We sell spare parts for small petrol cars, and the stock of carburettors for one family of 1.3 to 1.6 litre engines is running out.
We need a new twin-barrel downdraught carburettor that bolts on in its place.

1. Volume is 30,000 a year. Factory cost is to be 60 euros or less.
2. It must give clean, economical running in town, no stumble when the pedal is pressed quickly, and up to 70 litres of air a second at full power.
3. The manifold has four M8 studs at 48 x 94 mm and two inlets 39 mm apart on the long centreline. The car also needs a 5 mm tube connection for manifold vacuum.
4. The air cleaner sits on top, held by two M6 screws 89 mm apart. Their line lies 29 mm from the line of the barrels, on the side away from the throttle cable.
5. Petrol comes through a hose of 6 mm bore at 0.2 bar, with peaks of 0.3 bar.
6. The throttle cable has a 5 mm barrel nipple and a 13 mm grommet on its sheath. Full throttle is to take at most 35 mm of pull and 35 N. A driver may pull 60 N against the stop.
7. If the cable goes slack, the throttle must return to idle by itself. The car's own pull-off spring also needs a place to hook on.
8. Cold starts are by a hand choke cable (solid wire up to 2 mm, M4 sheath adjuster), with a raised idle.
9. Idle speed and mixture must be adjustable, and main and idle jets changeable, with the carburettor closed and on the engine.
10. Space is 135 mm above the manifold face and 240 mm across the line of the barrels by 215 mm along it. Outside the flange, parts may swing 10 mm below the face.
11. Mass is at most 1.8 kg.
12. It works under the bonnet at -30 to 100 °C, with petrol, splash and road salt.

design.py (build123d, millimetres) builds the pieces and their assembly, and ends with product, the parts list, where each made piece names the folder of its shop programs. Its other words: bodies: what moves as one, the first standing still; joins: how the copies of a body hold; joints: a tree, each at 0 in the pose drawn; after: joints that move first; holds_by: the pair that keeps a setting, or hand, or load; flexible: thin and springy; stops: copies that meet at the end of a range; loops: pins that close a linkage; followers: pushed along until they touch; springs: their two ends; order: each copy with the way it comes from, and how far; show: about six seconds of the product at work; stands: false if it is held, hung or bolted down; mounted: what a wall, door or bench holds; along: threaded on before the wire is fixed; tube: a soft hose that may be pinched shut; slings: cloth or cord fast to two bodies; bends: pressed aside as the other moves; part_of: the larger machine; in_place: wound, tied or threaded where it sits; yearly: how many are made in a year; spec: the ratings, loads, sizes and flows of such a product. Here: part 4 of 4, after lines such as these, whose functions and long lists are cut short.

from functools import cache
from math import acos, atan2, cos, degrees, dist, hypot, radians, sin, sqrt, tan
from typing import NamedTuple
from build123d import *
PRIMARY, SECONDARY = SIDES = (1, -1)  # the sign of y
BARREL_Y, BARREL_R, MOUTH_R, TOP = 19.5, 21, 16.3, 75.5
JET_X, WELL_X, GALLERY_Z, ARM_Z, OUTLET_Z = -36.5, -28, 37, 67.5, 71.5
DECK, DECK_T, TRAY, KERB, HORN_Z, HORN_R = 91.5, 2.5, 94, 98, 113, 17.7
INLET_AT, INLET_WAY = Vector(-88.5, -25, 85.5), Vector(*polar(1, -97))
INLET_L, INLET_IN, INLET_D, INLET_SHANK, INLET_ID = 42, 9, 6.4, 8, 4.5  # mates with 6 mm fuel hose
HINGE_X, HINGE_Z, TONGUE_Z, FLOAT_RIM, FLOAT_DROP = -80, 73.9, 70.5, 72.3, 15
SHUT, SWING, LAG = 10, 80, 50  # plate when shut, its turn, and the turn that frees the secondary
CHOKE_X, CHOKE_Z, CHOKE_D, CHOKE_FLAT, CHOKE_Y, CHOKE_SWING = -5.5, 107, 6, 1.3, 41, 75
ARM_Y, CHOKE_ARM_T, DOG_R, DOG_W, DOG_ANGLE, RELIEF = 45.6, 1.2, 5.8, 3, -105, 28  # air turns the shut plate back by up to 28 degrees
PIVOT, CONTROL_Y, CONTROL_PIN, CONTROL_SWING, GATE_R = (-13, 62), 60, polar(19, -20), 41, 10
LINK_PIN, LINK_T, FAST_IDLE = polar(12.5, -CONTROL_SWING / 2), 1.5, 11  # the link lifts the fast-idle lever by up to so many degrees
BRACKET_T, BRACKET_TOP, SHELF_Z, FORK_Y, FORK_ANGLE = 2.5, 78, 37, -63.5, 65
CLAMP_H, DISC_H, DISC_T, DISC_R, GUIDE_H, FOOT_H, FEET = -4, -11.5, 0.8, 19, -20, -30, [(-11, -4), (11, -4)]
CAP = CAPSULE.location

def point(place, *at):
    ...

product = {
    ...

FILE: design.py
    "show": [{"move": {"primary": FAST_IDLE, "float": FLOAT_DROP}, "seconds": 0.5}, {"move": {"control": CONTROL_SWING}, "seconds": 0.8},
             {"move": {"relief": RELIEF}, "seconds": 0.4}, {"move": {"control": 0, "relief": 0}, "seconds": 0.8},
             {"move": {"primary": SWING}, "seconds": 1.2}, {"move": {"secondary": SWING}, "seconds": 1}, {"move": {"secondary": 0}, "seconds": 0.8}, {"move": {"primary": 0, "float": 0}, "seconds": 1}],
    "spec": {
        "grams": 1500, "mates": [["Cover-1", "M6"]],
        "work": [{"drive": "control", "by": "hand", "out": "choke", "travel": CHOKE_SWING}, {"drive": "primary", "by": "foot", "out": "pump", "travel": 1.9}],
        # 60 N on each cable, more than works it, and a knock of 30 g on the capsule
        "loads": [{"joint": "primary", "newton_metres": 1.4}, {"on": "Bracket-1", "newtons": 60, "way": [0, 1, -0.35], "at": [80, FORK_Y - 8, 64]},
                  {"joint": "control", "newton_metres": 2}, {"on": "Capsule back-1", "newtons": 25, "way": [0, 0, -1], "at": point(CAP, 0, 0, GUIDE_H + 1)}],
        "flows": [
            {"of": "petrol", "bar": 0.3, "in": list(INLET_AT + INLET_WAY * (INLET_L - INLET_IN - 2)), "out": [-6, BARREL_Y, OUTLET_Z], "open": {"float": 0}, "shut": {"float": FLOAT_DROP}, "bore": 1.2},
            *[{"of": "air", "in": [10, s * BARREL_Y, HORN_Z - 2], "out": [0, s * BARREL_Y + 9, 2], "open": {"primary": SWING, "secondary": SWING}, "bore": 8} for s in SIDES]]},
    "stands": False, "mounted": ["Body-1"], "part_of": "petrol engine",
}
